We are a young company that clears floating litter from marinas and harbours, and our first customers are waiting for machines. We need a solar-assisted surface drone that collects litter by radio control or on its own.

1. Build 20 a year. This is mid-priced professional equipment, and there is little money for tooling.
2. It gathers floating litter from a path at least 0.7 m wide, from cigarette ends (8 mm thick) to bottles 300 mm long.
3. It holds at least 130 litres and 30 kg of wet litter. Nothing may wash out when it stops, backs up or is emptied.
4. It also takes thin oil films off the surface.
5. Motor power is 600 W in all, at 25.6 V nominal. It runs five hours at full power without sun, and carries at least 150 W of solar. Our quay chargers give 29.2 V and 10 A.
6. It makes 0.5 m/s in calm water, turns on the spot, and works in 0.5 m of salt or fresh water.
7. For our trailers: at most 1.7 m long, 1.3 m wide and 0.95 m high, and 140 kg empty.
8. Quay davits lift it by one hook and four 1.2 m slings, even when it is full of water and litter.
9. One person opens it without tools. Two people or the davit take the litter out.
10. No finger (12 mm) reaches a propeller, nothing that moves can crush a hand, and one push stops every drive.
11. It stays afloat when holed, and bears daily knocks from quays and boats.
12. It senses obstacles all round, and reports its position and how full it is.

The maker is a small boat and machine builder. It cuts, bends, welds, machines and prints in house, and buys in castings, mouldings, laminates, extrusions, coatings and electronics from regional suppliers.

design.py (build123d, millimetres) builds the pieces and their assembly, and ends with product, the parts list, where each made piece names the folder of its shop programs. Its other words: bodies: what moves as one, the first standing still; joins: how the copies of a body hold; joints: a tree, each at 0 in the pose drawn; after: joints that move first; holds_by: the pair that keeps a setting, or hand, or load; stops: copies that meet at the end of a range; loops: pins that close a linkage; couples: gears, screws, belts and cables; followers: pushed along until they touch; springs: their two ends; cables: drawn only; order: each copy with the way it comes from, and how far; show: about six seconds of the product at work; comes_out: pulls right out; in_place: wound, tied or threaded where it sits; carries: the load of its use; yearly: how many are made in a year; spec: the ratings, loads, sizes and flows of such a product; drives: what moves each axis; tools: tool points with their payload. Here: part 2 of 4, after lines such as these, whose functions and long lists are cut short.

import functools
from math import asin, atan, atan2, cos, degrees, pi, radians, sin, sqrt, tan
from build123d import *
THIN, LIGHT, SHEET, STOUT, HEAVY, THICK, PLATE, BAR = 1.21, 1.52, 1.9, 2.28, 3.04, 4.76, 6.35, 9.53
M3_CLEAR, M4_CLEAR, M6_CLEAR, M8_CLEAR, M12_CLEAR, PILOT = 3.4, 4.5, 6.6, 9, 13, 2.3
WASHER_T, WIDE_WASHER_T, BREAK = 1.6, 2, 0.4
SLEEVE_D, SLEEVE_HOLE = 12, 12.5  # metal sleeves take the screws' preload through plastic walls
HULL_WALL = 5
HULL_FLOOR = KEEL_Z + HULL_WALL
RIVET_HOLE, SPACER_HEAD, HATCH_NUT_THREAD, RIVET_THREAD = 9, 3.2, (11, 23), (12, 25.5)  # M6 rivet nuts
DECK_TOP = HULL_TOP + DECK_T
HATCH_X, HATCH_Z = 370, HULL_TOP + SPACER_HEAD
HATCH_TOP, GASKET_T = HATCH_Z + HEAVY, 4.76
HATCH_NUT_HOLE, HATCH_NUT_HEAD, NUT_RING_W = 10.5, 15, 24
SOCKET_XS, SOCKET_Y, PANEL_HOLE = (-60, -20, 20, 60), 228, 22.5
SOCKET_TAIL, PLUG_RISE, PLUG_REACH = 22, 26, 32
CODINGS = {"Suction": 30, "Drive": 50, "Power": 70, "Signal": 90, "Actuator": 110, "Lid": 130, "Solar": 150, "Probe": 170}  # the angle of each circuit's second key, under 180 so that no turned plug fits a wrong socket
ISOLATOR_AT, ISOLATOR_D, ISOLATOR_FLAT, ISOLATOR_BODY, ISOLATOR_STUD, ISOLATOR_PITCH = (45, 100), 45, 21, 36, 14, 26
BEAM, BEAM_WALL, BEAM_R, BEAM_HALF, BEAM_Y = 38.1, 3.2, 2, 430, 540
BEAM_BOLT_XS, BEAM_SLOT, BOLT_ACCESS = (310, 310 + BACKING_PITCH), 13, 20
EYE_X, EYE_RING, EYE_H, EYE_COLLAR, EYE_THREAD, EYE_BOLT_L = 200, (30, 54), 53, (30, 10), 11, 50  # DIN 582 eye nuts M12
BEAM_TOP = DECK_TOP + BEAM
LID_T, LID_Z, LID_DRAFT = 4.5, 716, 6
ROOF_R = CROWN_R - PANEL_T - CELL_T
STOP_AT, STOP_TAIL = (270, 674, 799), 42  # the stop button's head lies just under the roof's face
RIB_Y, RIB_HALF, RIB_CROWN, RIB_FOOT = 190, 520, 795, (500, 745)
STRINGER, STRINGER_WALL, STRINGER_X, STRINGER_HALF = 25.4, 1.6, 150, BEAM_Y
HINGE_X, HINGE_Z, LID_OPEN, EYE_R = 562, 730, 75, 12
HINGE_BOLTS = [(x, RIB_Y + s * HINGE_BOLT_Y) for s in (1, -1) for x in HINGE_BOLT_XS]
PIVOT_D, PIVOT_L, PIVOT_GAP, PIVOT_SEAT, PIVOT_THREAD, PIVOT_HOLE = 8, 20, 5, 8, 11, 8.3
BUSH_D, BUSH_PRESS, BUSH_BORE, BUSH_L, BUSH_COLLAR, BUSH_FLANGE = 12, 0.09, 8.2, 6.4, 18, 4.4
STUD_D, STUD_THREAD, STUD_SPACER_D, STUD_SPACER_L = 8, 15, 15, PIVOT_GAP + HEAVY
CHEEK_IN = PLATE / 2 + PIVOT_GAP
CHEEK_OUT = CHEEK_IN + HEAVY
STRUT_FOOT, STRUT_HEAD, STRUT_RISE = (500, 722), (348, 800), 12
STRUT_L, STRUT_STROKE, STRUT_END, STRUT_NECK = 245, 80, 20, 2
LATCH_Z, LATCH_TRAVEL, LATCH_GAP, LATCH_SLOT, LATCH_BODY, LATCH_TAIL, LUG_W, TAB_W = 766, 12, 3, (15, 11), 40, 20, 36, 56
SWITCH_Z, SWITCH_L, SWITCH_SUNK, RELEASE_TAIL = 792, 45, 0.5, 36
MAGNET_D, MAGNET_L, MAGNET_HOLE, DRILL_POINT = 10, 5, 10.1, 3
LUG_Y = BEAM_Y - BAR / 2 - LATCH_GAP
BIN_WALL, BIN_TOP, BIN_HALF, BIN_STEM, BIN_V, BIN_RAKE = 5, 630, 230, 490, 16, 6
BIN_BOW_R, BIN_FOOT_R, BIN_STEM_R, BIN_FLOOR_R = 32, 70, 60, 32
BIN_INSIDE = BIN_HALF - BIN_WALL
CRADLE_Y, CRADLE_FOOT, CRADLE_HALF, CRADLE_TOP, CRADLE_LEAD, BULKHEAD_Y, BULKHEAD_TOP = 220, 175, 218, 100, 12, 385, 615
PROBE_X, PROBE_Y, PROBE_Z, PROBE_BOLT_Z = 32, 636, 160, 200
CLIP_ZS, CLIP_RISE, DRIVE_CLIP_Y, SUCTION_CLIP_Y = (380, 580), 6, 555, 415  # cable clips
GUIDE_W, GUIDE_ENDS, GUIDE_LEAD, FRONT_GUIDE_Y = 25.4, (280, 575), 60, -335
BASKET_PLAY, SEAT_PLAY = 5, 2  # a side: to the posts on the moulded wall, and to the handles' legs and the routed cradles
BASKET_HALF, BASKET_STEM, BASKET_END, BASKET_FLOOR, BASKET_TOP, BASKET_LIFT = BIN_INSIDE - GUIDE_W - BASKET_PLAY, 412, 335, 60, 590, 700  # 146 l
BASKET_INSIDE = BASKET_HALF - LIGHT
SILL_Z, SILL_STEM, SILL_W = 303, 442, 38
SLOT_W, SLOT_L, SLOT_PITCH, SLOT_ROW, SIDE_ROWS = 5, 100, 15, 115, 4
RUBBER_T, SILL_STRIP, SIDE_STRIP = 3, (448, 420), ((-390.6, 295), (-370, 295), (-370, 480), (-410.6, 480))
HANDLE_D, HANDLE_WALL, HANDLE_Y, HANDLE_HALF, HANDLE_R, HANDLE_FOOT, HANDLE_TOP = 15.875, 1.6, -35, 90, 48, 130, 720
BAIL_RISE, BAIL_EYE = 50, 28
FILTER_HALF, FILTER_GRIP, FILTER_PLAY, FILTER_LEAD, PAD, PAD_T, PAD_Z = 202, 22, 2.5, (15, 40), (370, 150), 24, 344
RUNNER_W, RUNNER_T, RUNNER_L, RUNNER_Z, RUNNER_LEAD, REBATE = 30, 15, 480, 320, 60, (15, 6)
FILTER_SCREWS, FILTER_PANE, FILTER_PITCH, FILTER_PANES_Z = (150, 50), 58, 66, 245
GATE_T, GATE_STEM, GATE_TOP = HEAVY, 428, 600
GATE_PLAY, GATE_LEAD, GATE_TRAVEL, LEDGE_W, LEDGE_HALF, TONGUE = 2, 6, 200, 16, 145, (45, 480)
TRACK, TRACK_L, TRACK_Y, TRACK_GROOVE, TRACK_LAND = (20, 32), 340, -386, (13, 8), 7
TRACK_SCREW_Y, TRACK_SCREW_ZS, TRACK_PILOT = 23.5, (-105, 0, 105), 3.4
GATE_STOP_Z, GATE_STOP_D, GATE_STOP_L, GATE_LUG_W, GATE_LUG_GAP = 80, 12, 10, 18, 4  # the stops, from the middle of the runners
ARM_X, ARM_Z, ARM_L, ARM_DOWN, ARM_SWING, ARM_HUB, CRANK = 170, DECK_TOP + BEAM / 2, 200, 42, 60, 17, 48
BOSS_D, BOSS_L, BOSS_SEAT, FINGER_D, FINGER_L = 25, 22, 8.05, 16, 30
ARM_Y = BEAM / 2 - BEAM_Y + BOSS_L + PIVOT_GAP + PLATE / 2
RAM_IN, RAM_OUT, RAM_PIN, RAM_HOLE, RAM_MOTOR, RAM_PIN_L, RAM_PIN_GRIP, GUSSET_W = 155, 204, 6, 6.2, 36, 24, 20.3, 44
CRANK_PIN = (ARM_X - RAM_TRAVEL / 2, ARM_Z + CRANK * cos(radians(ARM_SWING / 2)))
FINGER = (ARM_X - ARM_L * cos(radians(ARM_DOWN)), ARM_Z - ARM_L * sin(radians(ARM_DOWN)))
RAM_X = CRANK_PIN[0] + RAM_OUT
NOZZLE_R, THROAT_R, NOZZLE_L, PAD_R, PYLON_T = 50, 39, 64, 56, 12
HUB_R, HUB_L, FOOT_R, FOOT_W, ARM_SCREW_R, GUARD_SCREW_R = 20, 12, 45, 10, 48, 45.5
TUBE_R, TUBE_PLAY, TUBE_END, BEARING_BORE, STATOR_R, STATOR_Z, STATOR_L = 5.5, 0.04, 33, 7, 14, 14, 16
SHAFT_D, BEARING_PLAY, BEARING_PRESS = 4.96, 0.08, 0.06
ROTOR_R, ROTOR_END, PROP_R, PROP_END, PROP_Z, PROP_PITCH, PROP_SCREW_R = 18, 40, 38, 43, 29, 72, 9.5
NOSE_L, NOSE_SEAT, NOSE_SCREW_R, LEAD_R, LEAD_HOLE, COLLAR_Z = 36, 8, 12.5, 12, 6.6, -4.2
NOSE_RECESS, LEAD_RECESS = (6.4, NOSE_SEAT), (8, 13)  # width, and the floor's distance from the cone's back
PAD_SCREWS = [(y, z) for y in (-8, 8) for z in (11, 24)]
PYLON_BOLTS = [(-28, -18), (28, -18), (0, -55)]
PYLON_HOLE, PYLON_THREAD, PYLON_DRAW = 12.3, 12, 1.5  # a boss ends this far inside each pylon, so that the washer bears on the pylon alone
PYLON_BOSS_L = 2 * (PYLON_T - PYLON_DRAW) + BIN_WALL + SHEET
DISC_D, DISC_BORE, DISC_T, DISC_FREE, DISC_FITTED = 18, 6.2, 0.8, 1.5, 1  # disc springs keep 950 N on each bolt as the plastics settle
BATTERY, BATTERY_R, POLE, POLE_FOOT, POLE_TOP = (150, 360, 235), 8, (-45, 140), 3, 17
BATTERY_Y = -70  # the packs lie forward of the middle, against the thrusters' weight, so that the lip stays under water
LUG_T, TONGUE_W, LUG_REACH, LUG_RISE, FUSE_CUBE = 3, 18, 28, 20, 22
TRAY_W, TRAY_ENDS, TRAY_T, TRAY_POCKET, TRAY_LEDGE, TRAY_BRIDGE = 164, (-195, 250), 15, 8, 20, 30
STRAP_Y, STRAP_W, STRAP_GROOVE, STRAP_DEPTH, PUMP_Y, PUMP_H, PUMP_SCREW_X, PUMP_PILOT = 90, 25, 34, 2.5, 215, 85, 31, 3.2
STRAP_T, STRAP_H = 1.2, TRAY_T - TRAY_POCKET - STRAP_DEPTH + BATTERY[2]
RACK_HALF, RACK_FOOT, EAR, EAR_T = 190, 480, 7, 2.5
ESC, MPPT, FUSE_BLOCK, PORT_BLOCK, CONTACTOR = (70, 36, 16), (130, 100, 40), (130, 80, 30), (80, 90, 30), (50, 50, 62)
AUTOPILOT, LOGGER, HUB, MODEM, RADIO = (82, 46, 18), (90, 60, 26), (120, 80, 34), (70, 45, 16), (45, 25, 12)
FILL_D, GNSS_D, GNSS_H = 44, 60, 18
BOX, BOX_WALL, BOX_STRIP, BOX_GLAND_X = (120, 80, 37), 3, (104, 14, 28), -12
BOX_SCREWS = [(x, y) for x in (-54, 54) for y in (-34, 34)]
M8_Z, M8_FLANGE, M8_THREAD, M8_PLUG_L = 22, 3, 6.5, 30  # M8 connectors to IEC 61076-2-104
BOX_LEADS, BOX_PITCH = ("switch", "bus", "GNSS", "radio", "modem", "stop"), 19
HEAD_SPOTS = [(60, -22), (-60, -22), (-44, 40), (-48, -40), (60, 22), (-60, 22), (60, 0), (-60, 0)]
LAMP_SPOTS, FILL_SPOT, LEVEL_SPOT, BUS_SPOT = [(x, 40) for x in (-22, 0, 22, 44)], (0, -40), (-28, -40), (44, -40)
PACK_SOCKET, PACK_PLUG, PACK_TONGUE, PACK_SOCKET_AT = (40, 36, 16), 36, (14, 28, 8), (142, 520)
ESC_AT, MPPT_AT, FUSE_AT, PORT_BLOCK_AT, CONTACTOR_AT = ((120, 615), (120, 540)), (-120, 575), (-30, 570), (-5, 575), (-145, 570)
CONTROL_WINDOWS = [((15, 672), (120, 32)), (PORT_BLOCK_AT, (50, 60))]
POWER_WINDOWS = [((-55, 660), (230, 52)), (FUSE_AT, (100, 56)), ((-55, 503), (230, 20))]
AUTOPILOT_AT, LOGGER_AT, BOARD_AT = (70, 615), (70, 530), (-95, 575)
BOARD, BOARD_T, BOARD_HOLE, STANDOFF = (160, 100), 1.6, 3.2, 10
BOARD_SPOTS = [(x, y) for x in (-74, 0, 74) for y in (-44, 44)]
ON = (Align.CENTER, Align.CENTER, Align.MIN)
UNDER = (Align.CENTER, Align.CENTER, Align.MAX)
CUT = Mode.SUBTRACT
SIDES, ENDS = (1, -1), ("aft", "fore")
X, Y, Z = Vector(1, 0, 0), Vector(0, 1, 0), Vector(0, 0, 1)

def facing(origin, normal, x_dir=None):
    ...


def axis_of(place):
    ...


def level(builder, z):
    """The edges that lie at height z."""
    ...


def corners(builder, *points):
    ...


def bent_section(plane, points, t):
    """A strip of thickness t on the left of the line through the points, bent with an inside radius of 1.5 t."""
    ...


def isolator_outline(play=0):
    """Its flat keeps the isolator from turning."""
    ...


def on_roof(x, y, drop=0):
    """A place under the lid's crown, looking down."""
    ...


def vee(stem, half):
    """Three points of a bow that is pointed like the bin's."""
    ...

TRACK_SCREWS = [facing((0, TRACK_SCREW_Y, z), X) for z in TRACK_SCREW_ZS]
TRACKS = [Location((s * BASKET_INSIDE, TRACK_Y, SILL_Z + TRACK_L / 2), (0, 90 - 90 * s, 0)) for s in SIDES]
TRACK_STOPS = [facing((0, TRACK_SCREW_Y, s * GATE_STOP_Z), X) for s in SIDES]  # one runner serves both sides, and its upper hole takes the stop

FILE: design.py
GATE_STOPS = [track * stop for track, stop in zip(TRACKS, TRACK_STOPS)]
GATE_LUGS = [Location((0, 0, GATE_STOPS[0].position.Z - GATE_STOP_D / 2 - GATE_TRAVEL - PLATE / 2), (0, 90 - 90 * s, 0)) for s in SIDES]


def make_gate_lug():
    """Welded behind the gate's foot. It meets the stop on the runner, so that the gate stays in the basket when that is tipped out."""
    outer, back = BASKET_INSIDE - TRACK[0] - GATE_LUG_GAP, GATE_STEM - GATE_T / cos(radians(BIN_V))
    with BuildPart() as lug:
        with BuildSketch() as outline:
            root = [vee(back, x)[2] for x in (outer - GATE_LUG_W, outer)]
            Polygon(*root, *[(x, TRACK_Y + TRACK[1]) for x, y in root[::-1]], align=None)
            fillet(outline.vertices().group_by(Axis.Y)[-1], 4)
        extrude(amount=PLATE / 2, both=True)
    return lug.part


def make_gate_runner():
    """Screwed inside the basket's side; a blow on the gate ends here, and not in the actuator."""
    with BuildPart() as runner:
        Box(*TRACK, TRACK_L, align=(Align.MAX, Align.MIN, Align.CENTER))
        with Locations((-TRACK[0], TRACK_LAND)):
            Box(*TRACK_GROOVE, TRACK_L, align=(Align.MIN, Align.MIN, Align.CENTER), mode=CUT)
        with Locations(*TRACK_SCREWS):
            Hole(TRACK_PILOT / 2)
        with Locations(*TRACK_STOPS):
            Hole(M6_CLEAR / 2)
    return runner.part


def make_gate_arm():
    """A bell crank: the actuator pulls its short leg, and the finger on its long leg lifts the gate."""
    hub = Vector(ARM_X, ARM_Z)
    with BuildPart() as arm:
        with BuildSketch(Plane.XZ):
            with Locations(hub):
                Circle(ARM_HUB)
            for end, r, bore in ((Vector(FINGER), 10, M6_CLEAR), (Vector(CRANK_PIN), 9, RAM_HOLE)):
                across = Z.cross(end - hub).normalized()
                Polygon(hub - across * (ARM_HUB - 3), end - across * (r - 1), end + across * (r - 1), hub + across * (ARM_HUB - 3), align=None)
                with Locations(end):
                    Circle(r)
                    Circle(bore / 2, mode=CUT)
            with Locations(hub):
                Circle(BUSH_D / 2, mode=CUT)
        extrude(amount=PLATE / 2, both=True)
    return arm.part


def make_gate_boss():
    """Welded to the bow beam, and bored for the pivot screw's shoulder, which takes the bending off the thread."""
    with BuildPart() as boss:
        Cylinder(BOSS_D / 2, BOSS_L, align=UNDER)
        chamfer(boss.edges().filter_by(GeomType.CIRCLE), BREAK)
        CounterBoreHole(3, BOSS_SEAT / 2, PIVOT_SEAT)
    return boss.part


def make_gate_finger():
    with BuildPart() as finger:
        Cylinder(FINGER_D / 2, FINGER_L, align=ON)
        chamfer(finger.edges().filter_by(GeomType.CIRCLE), BREAK)
        Hole(M6_CLEAR / 2)
    return finger.part


def make_actuator_arm():
    """Holds the actuator's rear pin, in the gate arm's plane."""
    foot, pin = ARM_Z - 10, CRANK_PIN[1]
    with BuildPart() as arm:
        with BuildSketch(Plane.XZ) as outline:
            Polygon((RAM_X - 8, foot), (RAM_X + GUSSET_W, foot), (RAM_X + GUSSET_W, ARM_Z + 10), (RAM_X + 7, pin + 4), (RAM_X - 8, pin), align=None)
            fillet(outline.vertices().group_by(Axis.Y)[0], 4)
            with Locations((RAM_X, pin)):
                Circle(9)
                Circle(RAM_HOLE / 2, mode=CUT)
        extrude(amount=PLATE / 2, both=True)
    return arm.part


def make_arm_gusset():
    """Stands the actuator's arm off the bow beam."""
    face, back = BEAM / 2 - BEAM_Y, ARM_Y - PLATE / 2
    with BuildPart() as gusset:
        with BuildSketch():
            Polygon((-20, face), (GUSSET_W + 10, face), (GUSSET_W - 4, back), (-4, back), align=None)
        extrude(amount=PLATE / 2, both=True)
    return gusset.part


def slots(plane, width, rows):
    """Rows of draining slots, narrower than a cigarette end."""
    with BuildSketch(plane) as field:
        with GridLocations(SLOT_PITCH, SLOT_ROW, int(width / SLOT_PITCH), rows):
            Rectangle(SLOT_W, SLOT_L)
    return field.sketch


def make_basket_floor():
    """Floor and back."""
    middle = BASKET_FLOOR + 20
    with BuildPart() as floor:
        line = [(-BASKET_STEM, BASKET_FLOOR), (BASKET_END, BASKET_FLOOR), (BASKET_END, BASKET_TOP)]
        extrude(bent_section(Plane.YZ, line, LIGHT), BASKET_INSIDE, both=True)
        with BuildSketch(Plane.XY.offset(BASKET_FLOOR)):
            Polygon(*vee(BASKET_STEM, BIN_HALF)[::-1], (-BIN_HALF, -BIN_STEM), (BIN_HALF, -BIN_STEM), align=None)
        extrude(amount=LIGHT, mode=CUT)
        extrude(slots(Plane.XY.offset(BASKET_FLOOR), 2 * BASKET_INSIDE - 25, 3), LIGHT, mode=CUT)
        extrude(slots(Plane((0, BASKET_END, middle + 1.5 * SLOT_ROW), X, -Y), 2 * BASKET_INSIDE - 25, 3), LIGHT, mode=CUT)
    return floor.part


def make_basket_bow():
    with BuildPart() as bow:
        extrude(bent_section(Plane.XY.offset(BASKET_FLOOR + LIGHT), vee(BASKET_STEM, BASKET_INSIDE), LIGHT), SILL_Z - HEAVY - BASKET_FLOOR - LIGHT)
    return bow.part


def make_sill():
    """Tops the basket's bow, just behind and under the bin's lip; the gate shuts on it."""
    with BuildPart() as sill:
        with BuildSketch(Plane.XY.offset(SILL_Z)) as outline:
            Polygon(*vee(SILL_STEM, BASKET_INSIDE), *vee(SILL_STEM - SILL_W, BASKET_INSIDE)[::-1], align=None)
            fillet(corners(outline, (0, -SILL_STEM), (0, SILL_W - SILL_STEM)), BIN_STEM_R)
        extrude(amount=-HEAVY)
    return sill.part


def make_sill_strip():
    """Lies under the sill, and keeps cigarette ends from slipping down between lip and basket."""
    front, back = SILL_STRIP
    with BuildPart() as strip:
        with BuildSketch(Plane.XY.offset(SILL_Z - HEAVY)) as outline:
            Polygon(*vee(front, BASKET_INSIDE - 1), *vee(back, BASKET_INSIDE - 1)[::-1], align=None)
            fillet(corners(outline, (0, -front), (0, -back)), BIN_STEM_R)
        extrude(amount=-RUBBER_T)
    return strip.part


def make_side_strip():
    """Closes the gap beside the mouth. Its edge leans like the bin's bow, and comes clear of it as the basket rises."""
    with BuildPart() as strip:
        with BuildSketch(Plane.YZ):
            Polygon(*SIDE_STRIP, align=None)
        extrude(amount=RUBBER_T / 2, both=True)
    return strip.part


def make_basket_side():
    bow = vee(BASKET_STEM, BASKET_HALF)[0][1] - LIGHT
    with BuildPart() as side:
        with BuildSketch(Plane.YZ) as outline:
            Polygon((bow, BASKET_FLOOR), (BASKET_END, BASKET_FLOOR), (BASKET_END, BASKET_TOP), (TRACK_Y, BASKET_TOP), (TRACK_Y, SILL_Z - 10), (bow, SILL_Z - 80), align=None)
            fillet(outline.vertices().group_by(Axis.Y)[0], 2.5 * LIGHT)
            fillet(outline.vertices().group_by(Axis.Y)[-1], 10)
            with Locations(*[tuple((TRACKS[0] * at).position)[1:] for at in TRACK_SCREWS]):
                Circle(M4_CLEAR / 2, mode=CUT)
            with Locations(tuple(GATE_STOPS[0].position)[1:]):
                Circle(M6_CLEAR / 2, mode=CUT)
        extrude(amount=LIGHT / 2, both=True)
        extrude(slots(Plane((0, 0, BASKET_FLOOR + 20 + SIDE_ROWS * SLOT_ROW / 2), Y, X), 2 * BASKET_END - 60, SIDE_ROWS), LIGHT, both=True, mode=CUT)
    return side.part


def make_basket_bail():
    """Joins the handles; a davit's hook in its eye lifts the full basket level."""
    with BuildPart() as bail:
        with BuildSketch(Plane.XZ) as outline:
            ends = [(BASKET_HALF, HANDLE_TOP - HANDLE_D / 2), (BASKET_HALF, HANDLE_TOP + HANDLE_D / 2)]
            Polygon(*ends, (50, HANDLE_TOP + 20), (0, HANDLE_TOP + BAIL_RISE + 5), (-50, HANDLE_TOP + 20), *[(-x, z) for x, z in ends[::-1]], align=None)
            fillet([v for v in outline.vertices() if abs(v.X) < BASKET_HALF - 1], 25)
            with Locations((0, HANDLE_TOP + BAIL_RISE - BAIL_EYE)):
                Circle(BAIL_EYE / 2, mode=CUT)
        extrude(amount=THICK / 2, both=True)
    return bail.part


def make_basket_handle():
    with BuildPart() as handle:
        with BuildLine(Plane.YZ):
            FilletPolyline((-HANDLE_HALF, HANDLE_FOOT), (-HANDLE_HALF, HANDLE_TOP), (HANDLE_HALF, HANDLE_TOP), (HANDLE_HALF, HANDLE_FOOT), radius=HANDLE_R)
        with BuildSketch(Plane.XY.offset(HANDLE_FOOT)):
            with Locations((0, -HANDLE_HALF)):
                Circle(HANDLE_D / 2)
                Circle(HANDLE_D / 2 - HANDLE_WALL, mode=CUT)
        sweep()
    return handle.part


FILTER_SPOTS = [(s * FILTER_SCREWS[0], PAD_Z + t * FILTER_SCREWS[1]) for s in SIDES for t in SIDES]


def filter_panes(plane, z, rows, hole):
    with BuildSketch(plane) as panes:
        with Locations((0, z)), GridLocations(FILTER_PITCH, FILTER_PITCH, 4, rows):
            RectangleRounded(FILTER_PANE, FILTER_PANE, 5)
        with Locations(*FILTER_SPOTS):
            Circle(hole / 2)
    return panes.sketch


def make_filter_frame():
    """Holds the pad across the waterline, where the oil gathers; the water dives under it through twelve open panes, 0.04 m2, which cost 5 l/s about 2 mm of head.

    It stands on the bin's floor, outweighs the lift of a dry pad, and is drawn out by the slot under its flange."""
    wide, high = FILTER_LEAD
    with BuildPart() as frame:
        extrude(bent_section(Plane.YZ, [(0, BIN_WALL), (0, BULKHEAD_TOP), (-FILTER_GRIP, BULKHEAD_TOP)], STOUT), FILTER_HALF, both=True)
        extrude(filter_panes(Plane.XZ, FILTER_PANES_Z, 5, 4), STOUT, mode=CUT)
        with BuildSketch(Plane.XZ):
            with Locations((0, BULKHEAD_TOP - 40)):
                SlotOverall(120, 35)
            for s in SIDES:
                Polygon(*[(s * x, z) for x, z in ((FILTER_HALF - wide, BIN_WALL), (FILTER_HALF, BIN_WALL), (FILTER_HALF, BIN_WALL + high))[::s]], align=None)
        extrude(amount=STOUT, mode=CUT)
    return frame.part


def make_filter_grid():
    with BuildPart() as grid:
        with BuildSketch(Plane.XZ):
            with Locations((0, PAD_Z)):
                RectangleRounded(*PAD, 10)
        extrude(amount=SHEET)
        extrude(filter_panes(Plane.XZ, PAD_Z, 2, M4_CLEAR), SHEET, mode=CUT)
    return grid.part


def make_oil_filter_pad():
    with BuildPart() as pad:
        with BuildSketch(Plane.XZ):
            with Locations((0, PAD_Z)):
                RectangleRounded(*PAD, 10)
            with Locations(*FILTER_SPOTS):
                Circle(3, mode=CUT)
        extrude(amount=PAD_T)
    return pad.part


# ---------------------------------------------------------------- thrusters

ARMS = [Rot(0, 0, 45 + 90 * k) for k in range(4)]
ARM_SCREWS = [a * facing((ARM_SCREW_R, 0, HUB_L / 2), X) for a in ARMS]
GUARD_SCREWS = [Rot(0, 0, 90 * k) * facing((GUARD_SCREW_R, 0, -THIN), -Z) for k in range(4)]
NOSE_SCREWS = [facing((0, s * NOSE_SCREW_R, -NOSE_SEAT), -Z) for s in SIDES]
PROP_SCREWS = [Pos(s * PROP_SCREW_R, 0, PROP_END) for s in SIDES]
INSERTS = [facing((PAD_R, y, z), X) for y, z in PAD_SCREWS]


def make_nozzle():
    """The duct, with its mounting pad, and the tail cone on four vanes; a ring between them keeps fingers out."""
    tail = PROP_END + 5
    with BuildPart() as nozzle:
        with BuildSketch(Plane.XZ):
            with BuildLine():
                bell = TangentArc((THROAT_R, 10), (THROAT_R + 3, 0), tangent=(0, -1))
                Polyline(bell @ 1, (NOZZLE_R - 1, 0), (NOZZLE_R, 1), (NOZZLE_R, NOZZLE_L / 2))
                back = TangentArc((NOZZLE_R, NOZZLE_L / 2), (THROAT_R + 3, NOZZLE_L), tangent=(0, 1))
                Polyline(back @ 1, (THROAT_R + 1, NOZZLE_L), (THROAT_R, tail), bell @ 0)
            make_face()
            with BuildLine():
                cone = TangentArc((HUB_R, tail), (0, tail + 38), tangent=(0, 1))
                Polyline(cone @ 1, (0, tail), cone @ 0)
            make_face()
            with Locations(((HUB_R + THROAT_R) / 2, tail + 7.5)):
                SlotOverall(13, 1.6, rotation=90)
        revolve(axis=Axis.Z)
        with Locations((0, 0, tail + 2)), PolarLocations((HUB_R + THROAT_R) / 2 - 1, 4):
            Box(THROAT_R - HUB_R + 6, 2.4, 11, align=ON)
        with BuildSketch(Plane.YZ.offset(PAD_R)):
            with Locations((0, (PAD_SCREWS[0][1] + PAD_SCREWS[1][1]) / 2)):
                RectangleRounded(28, 25, 6)
        extrude(amount=FOOT_R - PAD_R)
        with Locations(*ARMS), Locations((FOOT_R - 5, 0, 0)):
            Box(10, FOOT_W + 0.6, HUB_L, align=ON, mode=CUT)
        with Locations(*ARM_SCREWS):
            Cylinder(3.2, 5, align=ON, mode=CUT)
            Hole(1.6, 5)
        with Locations(*GUARD_SCREWS):
            Hole(PILOT / 2, 12)
        with Locations(*INSERTS):
            Hole(2, 7)
    return nozzle.part


def make_stator_base():
    """Four arms, and a hub that takes the bearing tube."""
    with BuildPart() as base:
        Cylinder(HUB_R, HUB_L, align=ON)
        Cylinder(TUBE_R + 2, STATOR_Z, align=ON)
        for arm in ARMS:
            with BuildSketch(Plane(arm * facing((HUB_R - 2, 0, HUB_L / 2), X, Z))):
                Ellipse(HUB_L / 2 - 0.5, 2.2)
            extrude(amount=THROAT_R - HUB_R)
        with Locations(*ARMS), Locations((FOOT_R - 4.75, 0, 0)):
            Box(9, FOOT_W, HUB_L, align=ON)
        with Locations(*ARM_SCREWS):
            Hole(PILOT / 2, 11)
        with Locations(*NOSE_SCREWS):
            Hole(PILOT / 2, NOSE_SEAT + 10)
        Hole(TUBE_R)
        with Locations((LEAD_R, 0)):
            Hole(LEAD_HOLE / 2)
    return base.part


def make_bearing_tube():
    """Bearings inside, stator outside; both seats are cut in one chucking, which keeps the air gap even."""
    with BuildPart() as tube:
        Cylinder(TUBE_R - TUBE_PLAY / 2, TUBE_END, align=ON)
        chamfer(tube.edges().filter_by(GeomType.CIRCLE), BREAK)
        Hole(BEARING_BORE / 2)
    return tube.part


def make_nose_cone():
    """The recesses for its screws and for the motor's lead lie open to the side, so that none leaves a feather edge."""
    with BuildPart() as nose:
        with BuildSketch(Plane.XZ):
            with BuildLine():
                bow = EllipticalCenterArc((0, -4), HUB_R, NOSE_L - 4, start_angle=270, arc_size=90)
                Polyline(bow @ 1, (HUB_R, 0), (7.2, 0), (7.2, -11), (0, -11), bow @ 0)
            make_face()
        revolve(axis=Axis.Z)
        for turn, r, (width, floor) in ((90, NOSE_SCREW_R, NOSE_RECESS), (270, NOSE_SCREW_R, NOSE_RECESS), (0, LEAD_R, LEAD_RECESS)):
            with BuildSketch(Plane.XY.offset(-floor)), PolarLocations(r + HUB_R / 2, 1, turn):
                SlotCenterToCenter(HUB_R, width)
            extrude(amount=-NOSE_L, mode=CUT)
        with Locations(*NOSE_SCREWS):
            Hole(1.6, NOSE_SEAT)
        with Locations((LEAD_R, 0)):
            Hole(LEAD_HOLE / 2)
    return nose.part


def make_right_propeller():
    with BuildPart() as blade:
        for r, chord, thick in ((HUB_R - 3, 24, 4), (28, 32, 3), (PROP_R + 1, 34, 2)):
            with BuildSketch(Plane((r, 0, PROP_Z), Y, X)):
                Ellipse(chord / 2, thick / 2, rotation=degrees(atan(PROP_PITCH / (2 * pi * r))))
        loft()
        Cylinder(PROP_R, PROP_END, align=ON, mode=Mode.INTERSECT)
    with BuildPart() as propeller:
        with Locations((0, 0, STATOR_Z)):
            Cylinder(HUB_R + 0.5, PROP_END - STATOR_Z, align=ON)
        with PolarLocations(0, 3):
            add(blade.part)
        Cylinder(ROTOR_R + 0.15, ROTOR_END, align=ON, mode=CUT)
        with Locations(*PROP_SCREWS):
            Hole(M3_CLEAR / 2, PROP_END - ROTOR_END)
    return propeller.part


def make_left_propeller():
    with BuildPart() as propeller:
        add(make_right_propeller())
        mirror(about=Plane.XZ, mode=Mode.REPLACE)
    return propeller.part


def make_thruster_guard():
    with BuildPart() as guard:
        with BuildSketch():
            Circle(NOZZLE_R)
            Circle(HUB_R + 0.5, mode=CUT)
            for r in (27, 37.5):
                half = 45 - degrees(6 / r)
                for k in range(4):
                    SlotArc(Edge.make_circle(r, start_angle=90 * k - half, end_angle=90 * k + half), 8.5, mode=CUT)
            with PolarLocations(GUARD_SCREW_R, 4):
                Circle(1.6, mode=CUT)
        extrude(amount=-THIN)
    return guard.part


def pylon_outline(plane):
    (wide, waist), tip, heel = PYLON_BOLTS[1], PYLON_BOLTS[2][1], PAD_SCREWS[1][1] + 6
    with BuildSketch(plane) as outline:
        Polygon((0, tip - 24), (wide + 17, waist - 2), (16, heel), (-16, heel), (-wide - 17, waist - 2), align=None)
        fillet(outline.vertices(), 10)
        with Locations((0, waist - 2)):
            SlotOverall(34, 22, rotation=90, mode=CUT)
    return outline.sketch


def make_pylon():
    with BuildPart() as pylon:
        extrude(pylon_outline(Plane.YZ.offset(PAD_R)), PYLON_T)
        with Locations(*[facing((PAD_R + PYLON_T, *at), X) for at in PYLON_BOLTS]):
            CounterSinkHole(PYLON_HOLE / 2, PYLON_HOLE / 2 + 2, PYLON_T, 90)
        with Locations(*[i * Pos(0, 0, PYLON_T) for i in INSERTS]):
            CounterSinkHole(M3_CLEAR / 2, 3.4, PYLON_T, 90)
    return pylon.part


def make_pylon_plate():
    """Lies outside the bin, and ties the three bosses that carry a drive and a suction thruster, each on screws of its own."""
    with BuildPart() as plate:
        with BuildSketch(Plane.YZ):
            add(pylon_outline(Plane.XY))
            with Locations(*PYLON_BOLTS):
                Circle(SLEEVE_D / 2 + 0.1, mode=CUT)
        extrude(amount=SHEET)
    return plate.part


def make_pylon_boss():
    """Passes the bin's wall and locates both pylons, and is tapped M6 at each end for the bolts that clamp them."""
    with BuildPart() as boss:
        Cylinder(SLEEVE_D / 2, PYLON_BOSS_L, align=ON)
        chamfer(boss.edges().filter_by(GeomType.CIRCLE), BREAK)
        Hole(2.5)
        with Locations(Rot(180, 0, 0), Pos(0, 0, PYLON_BOSS_L)):
            Hole(3, PYLON_THREAD)
    return boss.part


def make_pylon_spring():
    """A disc spring as fitted, with a bearing land at each edge."""
    inner, outer, land = DISC_BORE / 2, DISC_D / 2, 1
    with BuildPart() as disc:
        with BuildSketch(Plane.XZ):
            Polygon((outer - land, 0), (outer, 0), (outer, DISC_T), (inner + land, DISC_FITTED), (inner, DISC_FITTED), (inner, DISC_FITTED - DISC_T), align=None)
        revolve(axis=Axis.Z)
    return disc.part


def make_stator():
    """Nine wound teeth, potted in epoxy."""
    with BuildPart() as stator:
        with BuildSketch(Plane.XY.offset(STATOR_Z)):
            Circle(STATOR_R)
            Circle(TUBE_R, mode=CUT)
            with PolarLocations(STATOR_R, 9, 20):
                Rectangle(5, 1.5, mode=CUT)
        extrude(amount=STATOR_L)
    return stator.part


def make_rotor():
    """Shaft and end disc are 316; the bell and its twelve magnets are sealed in epoxy."""
    with BuildPart() as rotor:
        with BuildSketch(Plane.XZ):
            Polygon((0, -9), (SHAFT_D / 2, -9), (SHAFT_D / 2, TUBE_END + 1.2), (ROTOR_R - 1.5, TUBE_END + 1.2), (ROTOR_R - 1.5, STATOR_Z - 1),
                    (ROTOR_R, STATOR_Z - 1), (ROTOR_R, ROTOR_END), (0, ROTOR_END), align=None)
        revolve(axis=Axis.Z)
        with Locations((0, 0, STATOR_Z + 1)), PolarLocations(STATOR_R + 1.7, 12):
            Box(2.4, 6, STATOR_L, align=ON)
        with Locations(*PROP_SCREWS):
            Hole(1.5, PROP_END - TUBE_END)
    return rotor.part


def make_thruster_bearing():
    """Of a polymer that doesn't swell in water. It is pressed into a 7 H7 bore, and can be pushed out; its own bore is that after pressing."""
    with BuildPart() as bush:
        Cylinder(5.3, 1, align=ON)
        Cylinder((BEARING_BORE + BEARING_PRESS) / 2, 4, align=UNDER)
        chamfer(level(bush, -4), BREAK)
        Hole((SHAFT_D + BEARING_PLAY) / 2)
    return bush.part


def make_shaft_collar():
    with BuildPart() as collar:
        Cylinder(5, 6)
        Hole(2.5)
        with Locations(facing((5, 0, 0), X)):
            Hole(1.5, 5)
    return collar.part


# ---------------------------------------------------------------- electrics

def on_rack(side, at, face=-1):
    """A place on a hull's heat plate; face -1 looks inboard."""
    return facing((side * (HATCH_X + face * PLATE / 2), *at), X * (side * face), Y)


def ears(size):
    return [Pos(0, s * (size[1] / 2 + EAR), EAR_T) for s in SIDES]


ESCS = [on_rack(s, at) for s in SIDES for at in ESC_AT]
CHARGER, PILOT_UNIT, LOGGER_UNIT = on_rack(1, MPPT_AT), on_rack(1, AUTOPILOT_AT, 1), on_rack(1, LOGGER_AT, 1)
PORT_FUSES, FUSES, RELAY = on_rack(1, PORT_BLOCK_AT), on_rack(-1, FUSE_AT), on_rack(-1, CONTACTOR_AT)
PACK_SOCKETS = [on_rack(s, PACK_SOCKET_AT, 1) for s in SIDES]
PORT_UNITS = [(ESCS[0], ESC), (ESCS[1], ESC), (CHARGER, MPPT), (PORT_FUSES, PORT_BLOCK), (PILOT_UNIT, AUTOPILOT), (LOGGER_UNIT, LOGGER), (PACK_SOCKETS[0], PACK_SOCKET)]
STARBOARD_UNITS = [(ESCS[2], ESC), (ESCS[3], ESC), (FUSES, FUSE_BLOCK), (RELAY, CONTACTOR), (PACK_SOCKETS[1], PACK_SOCKET)]
BOARD_POSTS = [on_rack(1, BOARD_AT, 1) * Pos(*spot) for spot in BOARD_SPOTS]
BOARD_PLACE = on_rack(1, BOARD_AT, 1) * Pos(0, 0, STANDOFF)


def heat_plate(units, windows, posts=()):
    """Hangs under a hatch, which takes its heat outside."""
    with BuildPart() as plate:
        with BuildSketch(Plane.YZ) as outline:
            with Locations((0, RACK_FOOT)):
                Rectangle(2 * RACK_HALF, HATCH_Z - RACK_FOOT, align=(Align.CENTER, Align.MIN))
            fillet(outline.vertices().group_by(Axis.Y)[0], 12)
            with Locations(*[tuple((place * ear).position)[1:] for place, size in units for ear in ears(size)]):
                Circle(2, mode=CUT)
            for middle, size in windows:
                with Locations(middle):
                    RectangleRounded(*size, 8, mode=CUT)
            for post in posts:
                with Locations(tuple(post.position)[1:]):
                    Circle(1.5, mode=CUT)
        extrude(amount=PLATE / 2, both=True)
    return plate.part


def make_control_plate():
    return heat_plate(PORT_UNITS, CONTROL_WINDOWS, BOARD_POSTS)


def make_power_plate():
    return heat_plate(STARBOARD_UNITS, POWER_WINDOWS)


def make_interface_board():
    with BuildPart() as board:
        with BuildSketch():
            Rectangle(*BOARD)
            with Locations(*BOARD_SPOTS):
                Circle(BOARD_HOLE / 2, mode=CUT)
        extrude(amount=BOARD_T)
    return board.part


def case(size, flanged=True, fins=0):
    """A bought unit's housing, with two screw ears and ribs on top if it has them."""
    length, width, height = size
    with BuildPart() as unit:
        with BuildSketch():
            RectangleRounded(length, width, 4)
        extrude(amount=height)
        chamfer(level(unit, height), 1)
        if fins:
            with Locations((0, 0, height)), GridLocations(length / 2 / fins, 0, fins, 1):
                Box(length / 4 / fins, width, height / 4, align=UNDER, mode=CUT)
        if flanged:
            with BuildSketch():
                RectangleRounded(20, width + 4 * EAR, 5)
            extrude(amount=EAR_T)
            with Locations(*ears(size)):
                Hole(M4_CLEAR / 2, EAR_T)
    return unit.part


def fuse_block(size, ways):
    with BuildPart() as block:
        add(case(size))
        with Locations((0, 0, size[2])), GridLocations(14, 26, ways // 2, 2):
            Box(5, 19, 7, align=ON)
    return block.part


def side_socket(size, x, y):
    """The face of an M8 socket in the side of a unit under the roof, x to port and y aft of its middle."""
    return facing((x, -y, M8_Z), X * x if abs(x) == size[0] / 2 else Y * -y) * Pos(0, 0, M8_FLANGE)


HUB_SOCKETS = {spot: side_socket(HUB, *spot) for spot in (*HEAD_SPOTS, *LAMP_SPOTS, FILL_SPOT, LEVEL_SPOT, BUS_SPOT)}
BOX_SOCKETS = {name: side_socket(BOX, (k - (len(BOX_LEADS) - 1) / 2) * BOX_PITCH, BOX[1] / 2) for k, name in enumerate(BOX_LEADS)}
BOX_GLAND = facing((BOX_GLAND_X, BOX[1] / 2, M8_Z), Y)


def m8_contacts(play=0):
    """A socket's insert, with the keyway that turns its plug the right way."""
    with BuildPart() as insert:
        Cylinder(2.7 + play, M8_THREAD + 0.5, align=UNDER)
        with Locations((0, 2.7 + play)):
            Box(0.9 - 2 * play, 1, M8_THREAD + 0.5, align=UNDER, mode=CUT)
    return insert.part


def with_sockets(housing, sockets):
    with BuildPart() as unit:
        add(housing)
        with Locations(*sockets):
            Cylinder(6.5, M8_FLANGE, align=UNDER)
            Cylinder(5, 12, align=UNDER)
            Cylinder(4, M8_THREAD + 0.5, align=UNDER, mode=CUT)
            add(m8_contacts())
    return unit.part


def make_sensor_hub():
    return with_sockets(case(HUB, False), HUB_SOCKETS.values())

def make_terminal_box():
    """The lid lead enters by the gland and ends on the terminal strip, where each socket's wires meet their cores."""
    length, width, height = BOX
    with BuildPart() as box:
        with BuildSketch():
            RectangleRounded(length, width, 4)
        extrude(amount=height)
        with Locations((0, 0, BOX_WALL)):
            Box(length - 2 * BOX_WALL, width - 2 * BOX_WALL, height, align=ON, mode=CUT)
        Box(*BOX_STRIP, align=ON)
        with Locations((0, 0, BOX_STRIP[2])), GridLocations(8, 0, 13, 1):
            Hole(2, 3)
        with Locations(*BOX_SCREWS):
            Cylinder(4.5, height, align=ON)
            with Locations((0, 0, height)):
                Hole(2, 10)
        with Locations(BOX_GLAND):
            Cylinder(11, 4, align=ON)
            Cylinder(9.5, 24, align=ON)
            Hole(4.1, 24)
    return with_sockets(box.part, BOX_SOCKETS.values())


def make_box_cover():
    with BuildPart() as cover:
        with BuildSketch():
            RectangleRounded(*BOX[:2], 4)
            with Locations(*BOX_SCREWS):
                Circle(M4_CLEAR / 2, mode=CUT)
        extrude(amount=BOX_WALL)
        chamfer(cover.faces().sort_by(Axis.Z)[-1].outer_wire().edges(), 1)
    return cover.part


def make_m8_plug():
    """Moulded on its lead, and slim enough for the ribs' grommets."""
    with BuildPart() as plug:
        Cylinder(4, M8_THREAD, align=UNDER)
        chamfer(level(plug, -M8_THREAD), BREAK)
        Cylinder(5, 8, align=ON)
        Cylinder(4.5, M8_PLUG_L - 10, align=ON)
        Cylinder(3, M8_PLUG_L, align=ON)
        add(m8_contacts(0.1), mode=CUT)
    return plug.part


def make_battery():
    with BuildPart() as battery:
        with BuildSketch():
            RectangleRounded(*BATTERY[:2], BATTERY_R)
        extrude(amount=BATTERY[2])
        with Locations(*[(POLE[0], s * POLE[1], BATTERY[2]) for s in SIDES]):
            Cylinder(11, POLE_FOOT, align=ON)
            Cylinder(4, POLE_TOP, align=ON)
            with Locations((12, 0)), GridLocations(0, TONGUE_W + 3.4, 1, 2):  # terminal guards
                Box(8, 3, POLE_FOOT + LUG_T, align=ON)
        with BuildSketch(Plane.YZ), Locations((0, BATTERY[2])):  # carrying handle
            RectangleRounded(130, 72, 18)
            RectangleRounded(110, 56, 10, mode=CUT)
        extrude(amount=11, both=True)
    return battery.part


def pack_tongue():
    with BuildPart() as tongue:
        with Locations((PACK_SOCKET[0] / 2, 0, PACK_SOCKET[2] / 2)):
            Box(*PACK_TONGUE, align=(Align.MAX, Align.CENTER, Align.CENTER))
    return tongue.part


def make_battery_socket():
    with BuildPart() as socket:
        add(case(PACK_SOCKET))
        add(pack_tongue(), mode=CUT)
    return socket.part


def make_battery_plug():
    with BuildPart() as plug:
        with Locations(((PACK_SOCKET[0] + PACK_PLUG) / 2, 0, 1)):
            add(case((PACK_PLUG, PACK_SOCKET[1], PACK_SOCKET[2] - 1), False))
        add(pack_tongue())
    return plug.part


def terminal_tongue():
    with BuildSketch() as tongue:
        with Locations((LUG_REACH / 2, 0)):
            SlotCenterToCenter(LUG_REACH, TONGUE_W)
        Circle(4.2, mode=CUT)
    return tongue.sketch


def make_terminal_fuse():
    with BuildPart() as fuse:
        extrude(terminal_tongue(), LUG_T)
        with Locations((LUG_REACH, 0)):
            Box(FUSE_CUBE, FUSE_CUBE, LUG_RISE, align=ON)
        with Locations((LUG_REACH + FUSE_CUBE * 0.75, 0)):  # the bilge pump's fuse
            Box(FUSE_CUBE / 2, FUSE_CUBE, LUG_RISE, align=ON)
    return fuse.part


def make_cable_lug():
    with BuildPart() as lug:
        extrude(terminal_tongue(), LUG_T)
        with Locations((LUG_REACH, 0)):
            Cylinder(5, LUG_RISE, align=ON)
    return lug.part


def strap_loop(plane, width, height, across):
    with BuildPart() as strap:
        with BuildSketch(plane), Locations((0, height / 2)):
            RectangleRounded(width + 2 * STRAP_T, height + 2 * STRAP_T, STRAP_T)
            Rectangle(width, height, mode=CUT)
        extrude(amount=across / 2, both=True)
    return strap.part


def make_cable_clip():
    """A cable tie on a split arrowhead; the cable runs along x."""
    with BuildPart() as clip:
        Cylinder(M6_CLEAR / 2 - 0.1, BIN_WALL, align=UNDER)
        with Locations((0, 0, -BIN_WALL)):
            Cone(2.6, M6_CLEAR / 2 + 0.4, 4, align=UNDER)
        Box(10, 3.4, 2 * BIN_WALL, align=UNDER, mode=CUT)
        Box(10, 10, 2, align=ON)
        with Locations(facing((0, 0, CLIP_RISE), X)):
            Cylinder(4.6, 5)
            Cylinder(3.2, 5, mode=CUT)
    return clip.part


def make_bilge_pump():
    with BuildPart() as pump:
        with BuildSketch():
            SlotCenterToCenter(2 * PUMP_SCREW_X, 16)
        extrude(amount=3)
        Cylinder(23, PUMP_H - 20, align=ON)
        fillet(level(pump, PUMP_H - 20), 6)
        Cylinder(8, PUMP_H, align=ON)
        with Locations((0, 0, 4)), PolarLocations(23, 12, 15):
            Box(6, 3, 14, align=ON, mode=CUT)
        with Locations(*[(s * PUMP_SCREW_X, 0, 3) for s in SIDES]):
            Hole(M4_CLEAR / 2, 3)
    return pump.part


def panel_fitting(*steps, d=22, tail=SOCKET_TAIL, bore=0):
    """A unit that sits in a panel hole: round steps of (diameter, height) in front, a threaded barrel behind."""
    with BuildPart() as fitting:
        Cylinder(d / 2, tail, align=UNDER)
        for across, height in steps:
            Cylinder(across / 2, height, align=ON)
        chamfer(level(fitting, steps[-1][1]), 0.8)
        if bore:
            Hole(bore / 2)
    return fitting.part


def ring_nut(d):
    with BuildPart() as ring:
        Cylinder(d / 2 + 4, 5, align=UNDER)
        with PolarLocations(d / 2 + 4, 4):
            Box(3, 4, 5, align=UNDER, mode=CUT)
        Hole(d / 2)
    return ring.part


def keys(coding):
    return [Rot(0, 0, angle) * Pos(0, 9) for angle in (0, CODINGS[coding])]


def panel_socket(coding):
    with BuildPart() as socket:
        add(panel_fitting((28, 3), (18, 13)))
        with Locations(*keys(coding)):
            Box(3, 2, 11, align=ON)
    return socket.part


def cable_plug(coding):
    with BuildPart() as plug:
        with Locations((0, 0, 3)):
            Cylinder(13, 13, align=ON)
            Cylinder(11, PLUG_RISE + 7, align=ON)
        fillet(level(plug, PLUG_RISE + 10), 3)
        with Locations(facing((0, 0, PLUG_RISE), Y)):
            Cylinder(8, PLUG_REACH, align=ON)
        Cylinder(9, 13, align=ON, mode=CUT)
        with Locations(*keys(coding)):
            Box(3, 2, 11, align=ON, mode=CUT)
    return plug.part


def make_isolator():
    with BuildPart() as isolator:
        extrude(isolator_outline(), -ISOLATOR_BODY)
        Cylinder(ISOLATOR_D / 2 + 5, 6, align=ON)
        Cylinder(20, 14, align=ON)
        Box(10, 38, 28, align=ON)
        chamfer(level(isolator, 28), 2)
        with Locations((0, 0, -ISOLATOR_BODY)):
            Box(36, 2, ISOLATOR_STUD, align=UNDER)  # a wall between the two M8 studs
            with GridLocations(0, ISOLATOR_PITCH, 1, 2):
                Cylinder(4, ISOLATOR_STUD, align=UNDER)
    return isolator.part


def make_stop_button_head():
    with BuildPart() as head:
        with Locations((0, 0, 18)):
            Cylinder(20, 14, align=ON)
        fillet(level(head, 32), 7)
        Cylinder(6.9, 18, align=ON)
    return head.part


def make_stop_button():
    with BuildPart() as button:
        add(panel_fitting((29.5, 11), tail=STOP_TAIL))
        with Locations((0, 0, 11)):
            Hole(7, 16)
    return button.part


def puck(d, height):
    with BuildPart() as unit:
        Cylinder(d / 2, height, align=ON)
        fillet(level(unit, height), 4)
    return unit.part


def make_lid_switch():
    with BuildPart() as switch:
        Cylinder(6, SWITCH_L)
        chamfer(switch.edges().filter_by(GeomType.CIRCLE), 0.6)
    return switch.part


def make_switch_magnet():
    with BuildPart() as magnet:
        Cylinder(MAGNET_D / 2, MAGNET_L, align=UNDER)
        chamfer(magnet.edges().filter_by(GeomType.CIRCLE), BREAK)
    return magnet.part


# ---------------------------------------------------------------- bought mechanisms

def make_actuator():
    """Along z from the rear pin, which lies along x."""
    with BuildPart() as housing:
        with Locations((0, 0, -10)):
            Cylinder(10, 28, align=ON)
            Box(PLATE + 0.6, 22, 24, align=ON, mode=CUT)
        with BuildSketch(Plane.XY.offset(18)), Locations((RAM_MOTOR / 2, 0)):
            SlotCenterToCenter(RAM_MOTOR, 40)
        extrude(amount=28)
        with Locations((0, 0, 46)):
            Cylinder(15, RAM_IN - 70, align=ON)
            Cylinder(10.1, RAM_IN, align=ON, mode=CUT)
            with Locations((RAM_MOTOR, 0)):
                Cylinder(18, 62, align=ON)
        Cylinder(RAM_HOLE / 2, 30, rotation=(0, 90, 0), mode=CUT)
    return housing.part


def make_actuator_rod():
    with BuildPart() as rod:
        with Locations((0, 0, 10)):
            Cylinder(10, RAM_IN - 40, align=UNDER)
            Box(PLATE + 0.6, 22, 38, align=UNDER, mode=CUT)
        Cylinder(RAM_HOLE / 2, 30, rotation=(0, 90, 0), mode=CUT)
    return rod.part


def clevis_pin(d, length, grip, groove):
    with BuildPart() as pin:
        Cylinder(d / 2 + 2, 2, align=ON)
        Cylinder(d / 2, length, align=UNDER)
        chamfer(level(pin, -length), 0.6)
        with Locations((0, 0, -grip)):
            Cylinder(d, 0.75, align=UNDER, mode=CUT)
            Cylinder(groove / 2, 0.75, align=UNDER)
    return pin.part


def pin_clip(groove):
    with BuildPart() as clip:
        with BuildSketch():
            Circle(groove / 2 + 3)
            Circle(groove / 2, mode=CUT)
            Polygon((0.2 * groove, -0.42 * groove), (groove + 1, -0.7 * groove), (groove + 1, 0.7 * groove), (0.2 * groove, 0.42 * groove), align=None, mode=CUT)
        extrude(amount=0.7)
    return clip.part


def ball_socket():
    """At the origin, open toward -z, with its shank along x."""
    with BuildPart() as socket:
        with Locations((0, 0, -3)):
            Cylinder(8, 10, align=ON)
        fillet(level(socket, 7), 1.5)
        with Locations(facing((6, 0, 0), X)):
            Cylinder(5, STRUT_END - 6, align=ON)
        Sphere(5.1, mode=CUT)
    return socket.part


def make_gas_spring():
    length = STRUT_L - STRUT_STROKE - 2 * STRUT_END - 3
    with BuildPart() as tube:
        with Locations(facing((STRUT_END, 0, 0), X)):
            Cylinder(9, length, align=ON)
        fillet(tube.edges().filter_by(GeomType.CIRCLE), 2)
        with Locations(facing((STRUT_END + length, 0, 0), X)):
            Hole(4.1, length - 6)
        add(ball_socket())
    return tube.part


def make_gas_spring_rod():
    with BuildPart() as rod:
        with Locations(facing((STRUT_END, 0, 0), X)):
            Cylinder(3, STRUT_NECK, align=ON)
            with Locations((0, 0, STRUT_NECK)):
                Cylinder(4, STRUT_L - STRUT_STROKE - 2 * STRUT_END - 10, align=ON)
        add(ball_socket())
    return rod.part


def make_locking_tube():
    """Rides over the gas spring. At full length it springs aside against the cylinder's end, and is pressed back in line to shut the lid."""
    with BuildPart() as tube:
        with Locations(facing((STRUT_END, 0, 0), X)):
            Cylinder(10.5, STRUT_STROKE + 2, align=ON)
            Cylinder(3, STRUT_NECK, align=ON, mode=CUT)
            with Locations((0, 0, STRUT_NECK)):
                Cylinder(9.4, STRUT_STROKE, align=ON, mode=CUT)
    return tube.part


def make_ball_stud():
    with BuildPart() as stud:
        with BuildSketch():
            RegularPolygon(6.5, 6, major_radius=False)
        extrude(amount=4.5)
        Cylinder(3.5, STRUT_RISE, align=ON)
        Cylinder(STUD_D / 2, STUD_THREAD, align=UNDER)
        with Locations((0, 0, STRUT_RISE)):
            Sphere(5)
    return stud.part


def make_latch_body():
    with BuildPart() as body:
        Cylinder(8, PLATE, align=UNDER)
        with BuildSketch():
            RegularPolygon(9.5, 6, major_radius=False)
        extrude(amount=8)
        Cylinder(7, LATCH_BODY, align=ON)
        chamfer(level(body, LATCH_BODY), 3)
        with Locations((0, 0, -PLATE)):
            Cylinder(4.03, PLATE + LATCH_TAIL + LATCH_TRAVEL, align=ON, mode=CUT)
        Hole(2.6)
    return body.part


def make_latch_plunger():
    tip = -PLATE - LATCH_TRAVEL
    with BuildPart() as plunger:
        with Locations((0, 0, tip)):
            Cylinder(4, LATCH_TAIL - tip, align=ON)
        chamfer(level(plunger, tip), 1)
    return plunger.part


def make_release_body():
    with BuildPart() as body:
        add(panel_fitting((22, 4), d=16, tail=RELEASE_TAIL, bore=8.06))
        with Locations((0, 0, -RELEASE_TAIL)):
            Cylinder(5.5, 6, align=ON, mode=CUT)
    return body.part


def make_release_handle():
    """A T-handle: pulled, it draws both latches, and a quarter turn keeps them drawn."""
    with BuildPart() as handle:
        with Locations((0, 0, 6 - RELEASE_TAIL)):
            Cylinder(4, RELEASE_TAIL + 14, align=ON)
        with BuildSketch(Plane.XY.offset(20)):
            SlotOverall(56, 14)
        extrude(amount=9)
        fillet(level(handle, 29), 3)
    return handle.part


# ---------------------------------------------------------------- fasteners

def screw(d, length, head, height, key, dome=0):
    with BuildPart() as part:
        Cylinder(head / 2, height, align=ON)
        if dome:
            chamfer(level(part, height), dome)
        Cylinder(d / 2, length, align=UNDER)
        with BuildSketch(Plane.XY.offset(height)):
            RegularPolygon(key / 2, 6, major_radius=False)
        extrude(amount=-height / 2, mode=CUT)
    return part.part


def cap_screw(length):
    return screw(6, length, 10, 6, 5, 0.5)


def button_screw(length):
    return screw(6, length, 10.5, 3.3, 4, 2.4)


def pan_screw(d, length, head, height):
    with BuildPart() as part:
        Cylinder(head / 2, height, align=ON)
        chamfer(level(part, height), height / 2)
        Cylinder(d / 2, length, align=UNDER)
        with Locations((0, 0, height)), PolarLocations(0, 2, angular_range=180):
            Box(0.8 * d, 0.2 * d, height / 2, align=UNDER, mode=CUT)
    return part.part


def make_pad_screw():
    with BuildPart() as part:
        Cone(1.5, 3.36, 1.86, align=UNDER)
        Cylinder(1.5, 16, align=UNDER)
        with BuildSketch():
            RegularPolygon(1, 6, major_radius=False)
        extrude(amount=-1.3, mode=CUT)
    return part.part


def make_set_screw():
    with BuildPart() as part:
        Cylinder(1.5, 4, align=UNDER)
        chamfer(level(part, -4), 0.36)
        with BuildSketch():
            RegularPolygon(0.75, 6, major_radius=False)
        extrude(amount=-1.5, mode=CUT)
    return part.part


def make_pivot_screw():
    with BuildPart() as part:
        with Locations((0, 0, PIVOT_L)):
            add(screw(PIVOT_D, PIVOT_L, 13, 5.5, 4, 0.5))
        Cylinder(3, PIVOT_THREAD, align=UNDER)
    return part.part


def lock_nut(d, flats, height, collar):
    with BuildPart() as part:
        with BuildSketch():
            RegularPolygon(flats / 2, 6, major_radius=False)
        extrude(amount=height)
        Cylinder(0.46 * flats, collar, align=ON)
        Hole(d / 2)
    return part.part


def ring(bore, outside, height, align=ON):
    with BuildPart() as part:
        Cylinder(outside / 2, height, align=align)
        Hole(bore / 2)
    return part.part


def make_rivet_nut():
    with BuildPart() as part:
        Cylinder(6.5, SPACER_HEAD, align=ON)
        Cylinder(RIVET_HOLE / 2 - 0.02, RIVET_THREAD[1] + 1.5, align=UNDER)
        Hole(3, RIVET_THREAD[1])
    return part.part


def make_hatch_nut():
    """As it is set, its hexagonal body swells to fill the hull's round hole."""
    with BuildPart() as part:
        Cylinder(HATCH_NUT_HEAD / 2, SPACER_HEAD, align=ON)
        Cylinder(HATCH_NUT_HOLE / 2 - 0.02, HULL_WALL, align=UNDER)
        with BuildSketch():
            RegularPolygon(RIVET_HOLE / 2 - 0.02, 6, major_radius=False)
        extrude(amount=-HATCH_NUT_THREAD[1] - 1.5)
        Hole(3, HATCH_NUT_THREAD[1])
    return part.part


def make_filter_stud():
    """Its head is pressed flush into the sheet."""
    with BuildPart() as part:
        Cylinder(2, 35, align=ON)
        chamfer(level(part, 35), 0.4)
    return part.part


def make_wing_nut():
    with BuildPart() as part:
        Cone(4, 3.2, 4.5, align=ON)
        with BuildSketch(Plane.XZ):
            with GridLocations(12, 0, 2, 1), Locations((0, 5.5)):
                Circle(4)
        extrude(amount=0.8, both=True)
        Hole(2)
    return part.part


def make_standoff():
    with BuildPart() as part:
        with BuildSketch():
            RegularPolygon(2.75, 6, major_radius=False)
        extrude(amount=STANDOFF)
        Cylinder(1.5, 6, align=UNDER)
        with Locations((0, 0, STANDOFF)):
            Hole(1.5, 7)
    return part.part


def make_lifting_eye():
    inside, outside = EYE_RING
    with BuildPart() as eye:
        Cylinder(EYE_COLLAR[0] / 2, EYE_COLLAR[1], align=ON)
        with Locations(facing((0, 0, EYE_H - outside / 2), Y)):
            Torus((outside + inside) / 4, (outside - inside) / 4)
        split(bisect_by=Plane.XY)
        Hole(6, EYE_H / 2)
    return eye.part


def make_eye_bolt():
    with BuildPart() as part:
        Cylinder(13.3, 2.5, align=ON)
        with BuildSketch():
            RegularPolygon(8, 6, major_radius=False)
        extrude(amount=11.5)
        Cylinder(6, EYE_BOLT_L, align=UNDER)
        chamfer(level(part, -EYE_BOLT_L), 0.6)
    return part.part


def make_lid_buffer():
    with BuildPart() as buffer:
        Cylinder(10, LID_Z - DECK_TOP, align=ON)
        Cylinder(3, 25, align=UNDER)
    return buffer.part


def push_in_grommet(hole, wall, bore):
    with BuildPart() as grommet:
        Cylinder(hole / 2, wall)
        with Locations((0, 0, wall / 2)):
            Cylinder(hole / 2 + 2, 2, align=ON)
        with Locations((0, 0, -wall / 2)):
            Cone(hole / 2 - 0.5, hole / 2 + 0.6, 3, align=UNDER)
        Hole(bore / 2)
    return grommet.part


# ---------------------------------------------------------------- places

HULLS = [Location(), Rot(0, 0, 180)]
HATCHES = [h * Pos(HATCH_X, 0, HATCH_Z) for h in HULLS]
ISOLATORS = [h * Pos(*ISOLATOR_AT, HEAVY) for h in HATCHES]
TRAYS = [Pos(s * HATCH_X, BATTERY_Y, HULL_FLOOR) for s in SIDES]
BATTERIES = [t * Pos(0, 0, TRAY_T - TRAY_POCKET) * h for t, h in zip(TRAYS, HULLS)]
PLUS_POLES, MINUS_POLES = ([b * Pos(POLE[0], s * POLE[1], BATTERY[2] + POLE_FOOT) for b in BATTERIES] for s in SIDES)
PUMPS = [t * Pos(0, PUMP_Y, TRAY_T) for t in TRAYS]


def socket(side, end, k):
    """The k-th panel hole from inboard, in the row at that end of a hatch; its y points away from the middle."""
    return facing((side * (HATCH_X + SOCKET_XS[k]), end * SOCKET_Y, HATCH_TOP), Z, X * end)


SOCKETS = {**{coding: [socket(s, 1, k) for s in SIDES] for k, coding in enumerate(("Suction", "Drive", "Power", "Signal"))},
           "Actuator": [socket(1, -1, 0)], "Lid": [socket(1, -1, 2)], "Solar": [socket(1, -1, 3)], "Probe": [socket(-1, -1, k) for k in (2, 3)]}
VENTS, CHARGE_SOCKET = [socket(1, -1, 1), socket(-1, -1, 0)], socket(-1, -1, 1)
PROBES = [facing((s * PROBE_X, PROBE_Y, PROBE_Z), -Z) for s in SIDES]
BEAM_BOLTS = [Pos(s * x, t * BEAM_Y, DECK_TOP + BEAM_WALL) for t in SIDES for s in SIDES for x in BEAM_BOLT_XS]
# On the starboard deck, the holes for the hinges take the lid's buffers and plain screws.
BUFFER_SPOT = max(HINGE_BOLTS)
BUFFERS = [Pos(-BUFFER_SPOT[0], t * BUFFER_SPOT[1], DECK_TOP) for t in SIDES]
DECK_SCREWS = [Pos(-x, t * y, DECK_TOP) for t in SIDES for x, y in HINGE_BOLTS if (x, y) != BUFFER_SPOT]
# Each eye is held with its ring toward the hook over the craft's middle, while its bolt is tightened from below.
EYES = [Location((s * EYE_X, t * BEAM_Y, BEAM_TOP), degrees(atan2(t * BEAM_Y, s * EYE_X))) for t in SIDES for s in SIDES]
LATCHES = [facing((-STRINGER_X, t * (LUG_Y - PLATE), LATCH_Z), Y * -t) for t in SIDES]
LID_SWITCH, SWITCH_NUT, SWITCH_MAGNET = (facing((-STRINGER_X, -y, SWITCH_Z), Y) for y in (LUG_Y - SWITCH_SUNK - SWITCH_L / 2, LUG_Y - PLATE, BEAM_Y - BAR / 2))
HINGES = [Pos(0, t * RIB_Y) for t in SIDES]
HINGE_PINS = [facing((HINGE_X, t * (RIB_Y - CHEEK_OUT), HINGE_Z), Y * -t, Z) for t in SIDES]
GATE_PIVOT = facing((ARM_X, ARM_Y - PLATE / 2 - PIVOT_GAP, ARM_Z), Y)
PIVOTS = [facing((HINGE_X, t * (RIB_Y - CHEEK_IN), HINGE_Z), Y * t) for t in SIDES] + [GATE_PIVOT]
GATE_FINGER = facing((FINGER[0], ARM_Y + PLATE / 2, FINGER[1]), Y)
STRUT_FEET, STRUT_HEADS = ([facing((x, t * (RIB_Y - CHEEK_OUT), z), Y * -t) for t in SIDES] for x, z in (STRUT_FOOT, STRUT_HEAD))
STRUT_SHUT = (STRUT_FEET[0].position - STRUT_HEADS[0].position).length
STRUT_WAY = (STRUT_FEET[0].position - STRUT_HEADS[0].position).normalized()
STRUT_TUBES = [facing(h.position + axis_of(h) * STRUT_RISE, axis_of(h), STRUT_WAY) for h in STRUT_HEADS]
STRUT_RODS = [facing(f.position + axis_of(f) * STRUT_RISE, axis_of(f), -STRUT_WAY) for f in STRUT_FEET]
RAM, RAM_ROD = (facing((x, ARM_Y, CRANK_PIN[1]), -X, Y) for x in (RAM_X, CRANK_PIN[0]))
RAM_PINS = [facing(r.position + Y * 10, Y, Z) for r in (RAM, RAM_ROD)]
FILTER = Pos(0, BULKHEAD_Y - (REBATE[1] - STOUT) / 2, 0)
RUNNERS = [Location((s * (FILTER_HALF + FILTER_PLAY - REBATE[0]), BULKHEAD_Y, RUNNER_Z), (0, 90 - 90 * s, 0)) for s in SIDES]
# The handles stand over the full basket's centre of weight. Turned round, it meets the bin's bow or the bulkhead and doesn't go in.
GUIDE_YS = [(HANDLE_Y + t * (HANDLE_HALF + HANDLE_D / 2 + SEAT_PLAY + GUIDE_W / 2), t) for t in SIDES] + [(FRONT_GUIDE_Y, -1)]
GUIDES = [Location((s * (BIN_INSIDE - GUIDE_W / 2), y, 0), t * (90 - 45 * s) - 45) for y, t in GUIDE_YS for s in SIDES]
# The fill sensor looks down into the basket, and the level sensor on the clear water behind the filter.
HUB_UNIT, BOX_UNIT, FILL_SENSOR, LEVEL_SENSOR, GNSS_SEAT, MODEM_UNIT, RADIO_UNIT = (on_roof(x, y, width ** 2 / 8 / (ROOF_R - LID_T) + 0.02) for x, y, width in (
    (0, 585, HUB[0]), (305, 330, BOX[0]), (0, 60, FILL_D), (LEVEL_SPOT[0], 460, FILL_D), (-290, 665, GNSS_D), (150, 665, MODEM[0]), (-200, 665, RADIO[0])))
HUB_PLUGS, BOX_PLUGS = ({name: unit * at for name, at in sockets.items()} for unit, sockets in ((HUB_UNIT, HUB_SOCKETS), (BOX_UNIT, BOX_SOCKETS)))
M8_PLUGS = {"Loop": [BOX_PLUGS["switch"], BOX_PLUGS["stop"]], "Sensor": [*HUB_PLUGS.values(), BOX_PLUGS["bus"]],
            "GNSS": [BOX_PLUGS["GNSS"]], "Radio": [BOX_PLUGS["radio"]], "Modem": [BOX_PLUGS["modem"]]}
BACK = Rot(180, 0, 0)
GNSS = GNSS_SEAT * Pos(0, 0, GNSS_H) * BACK  # bonded by its top, the antenna looking up through the lid
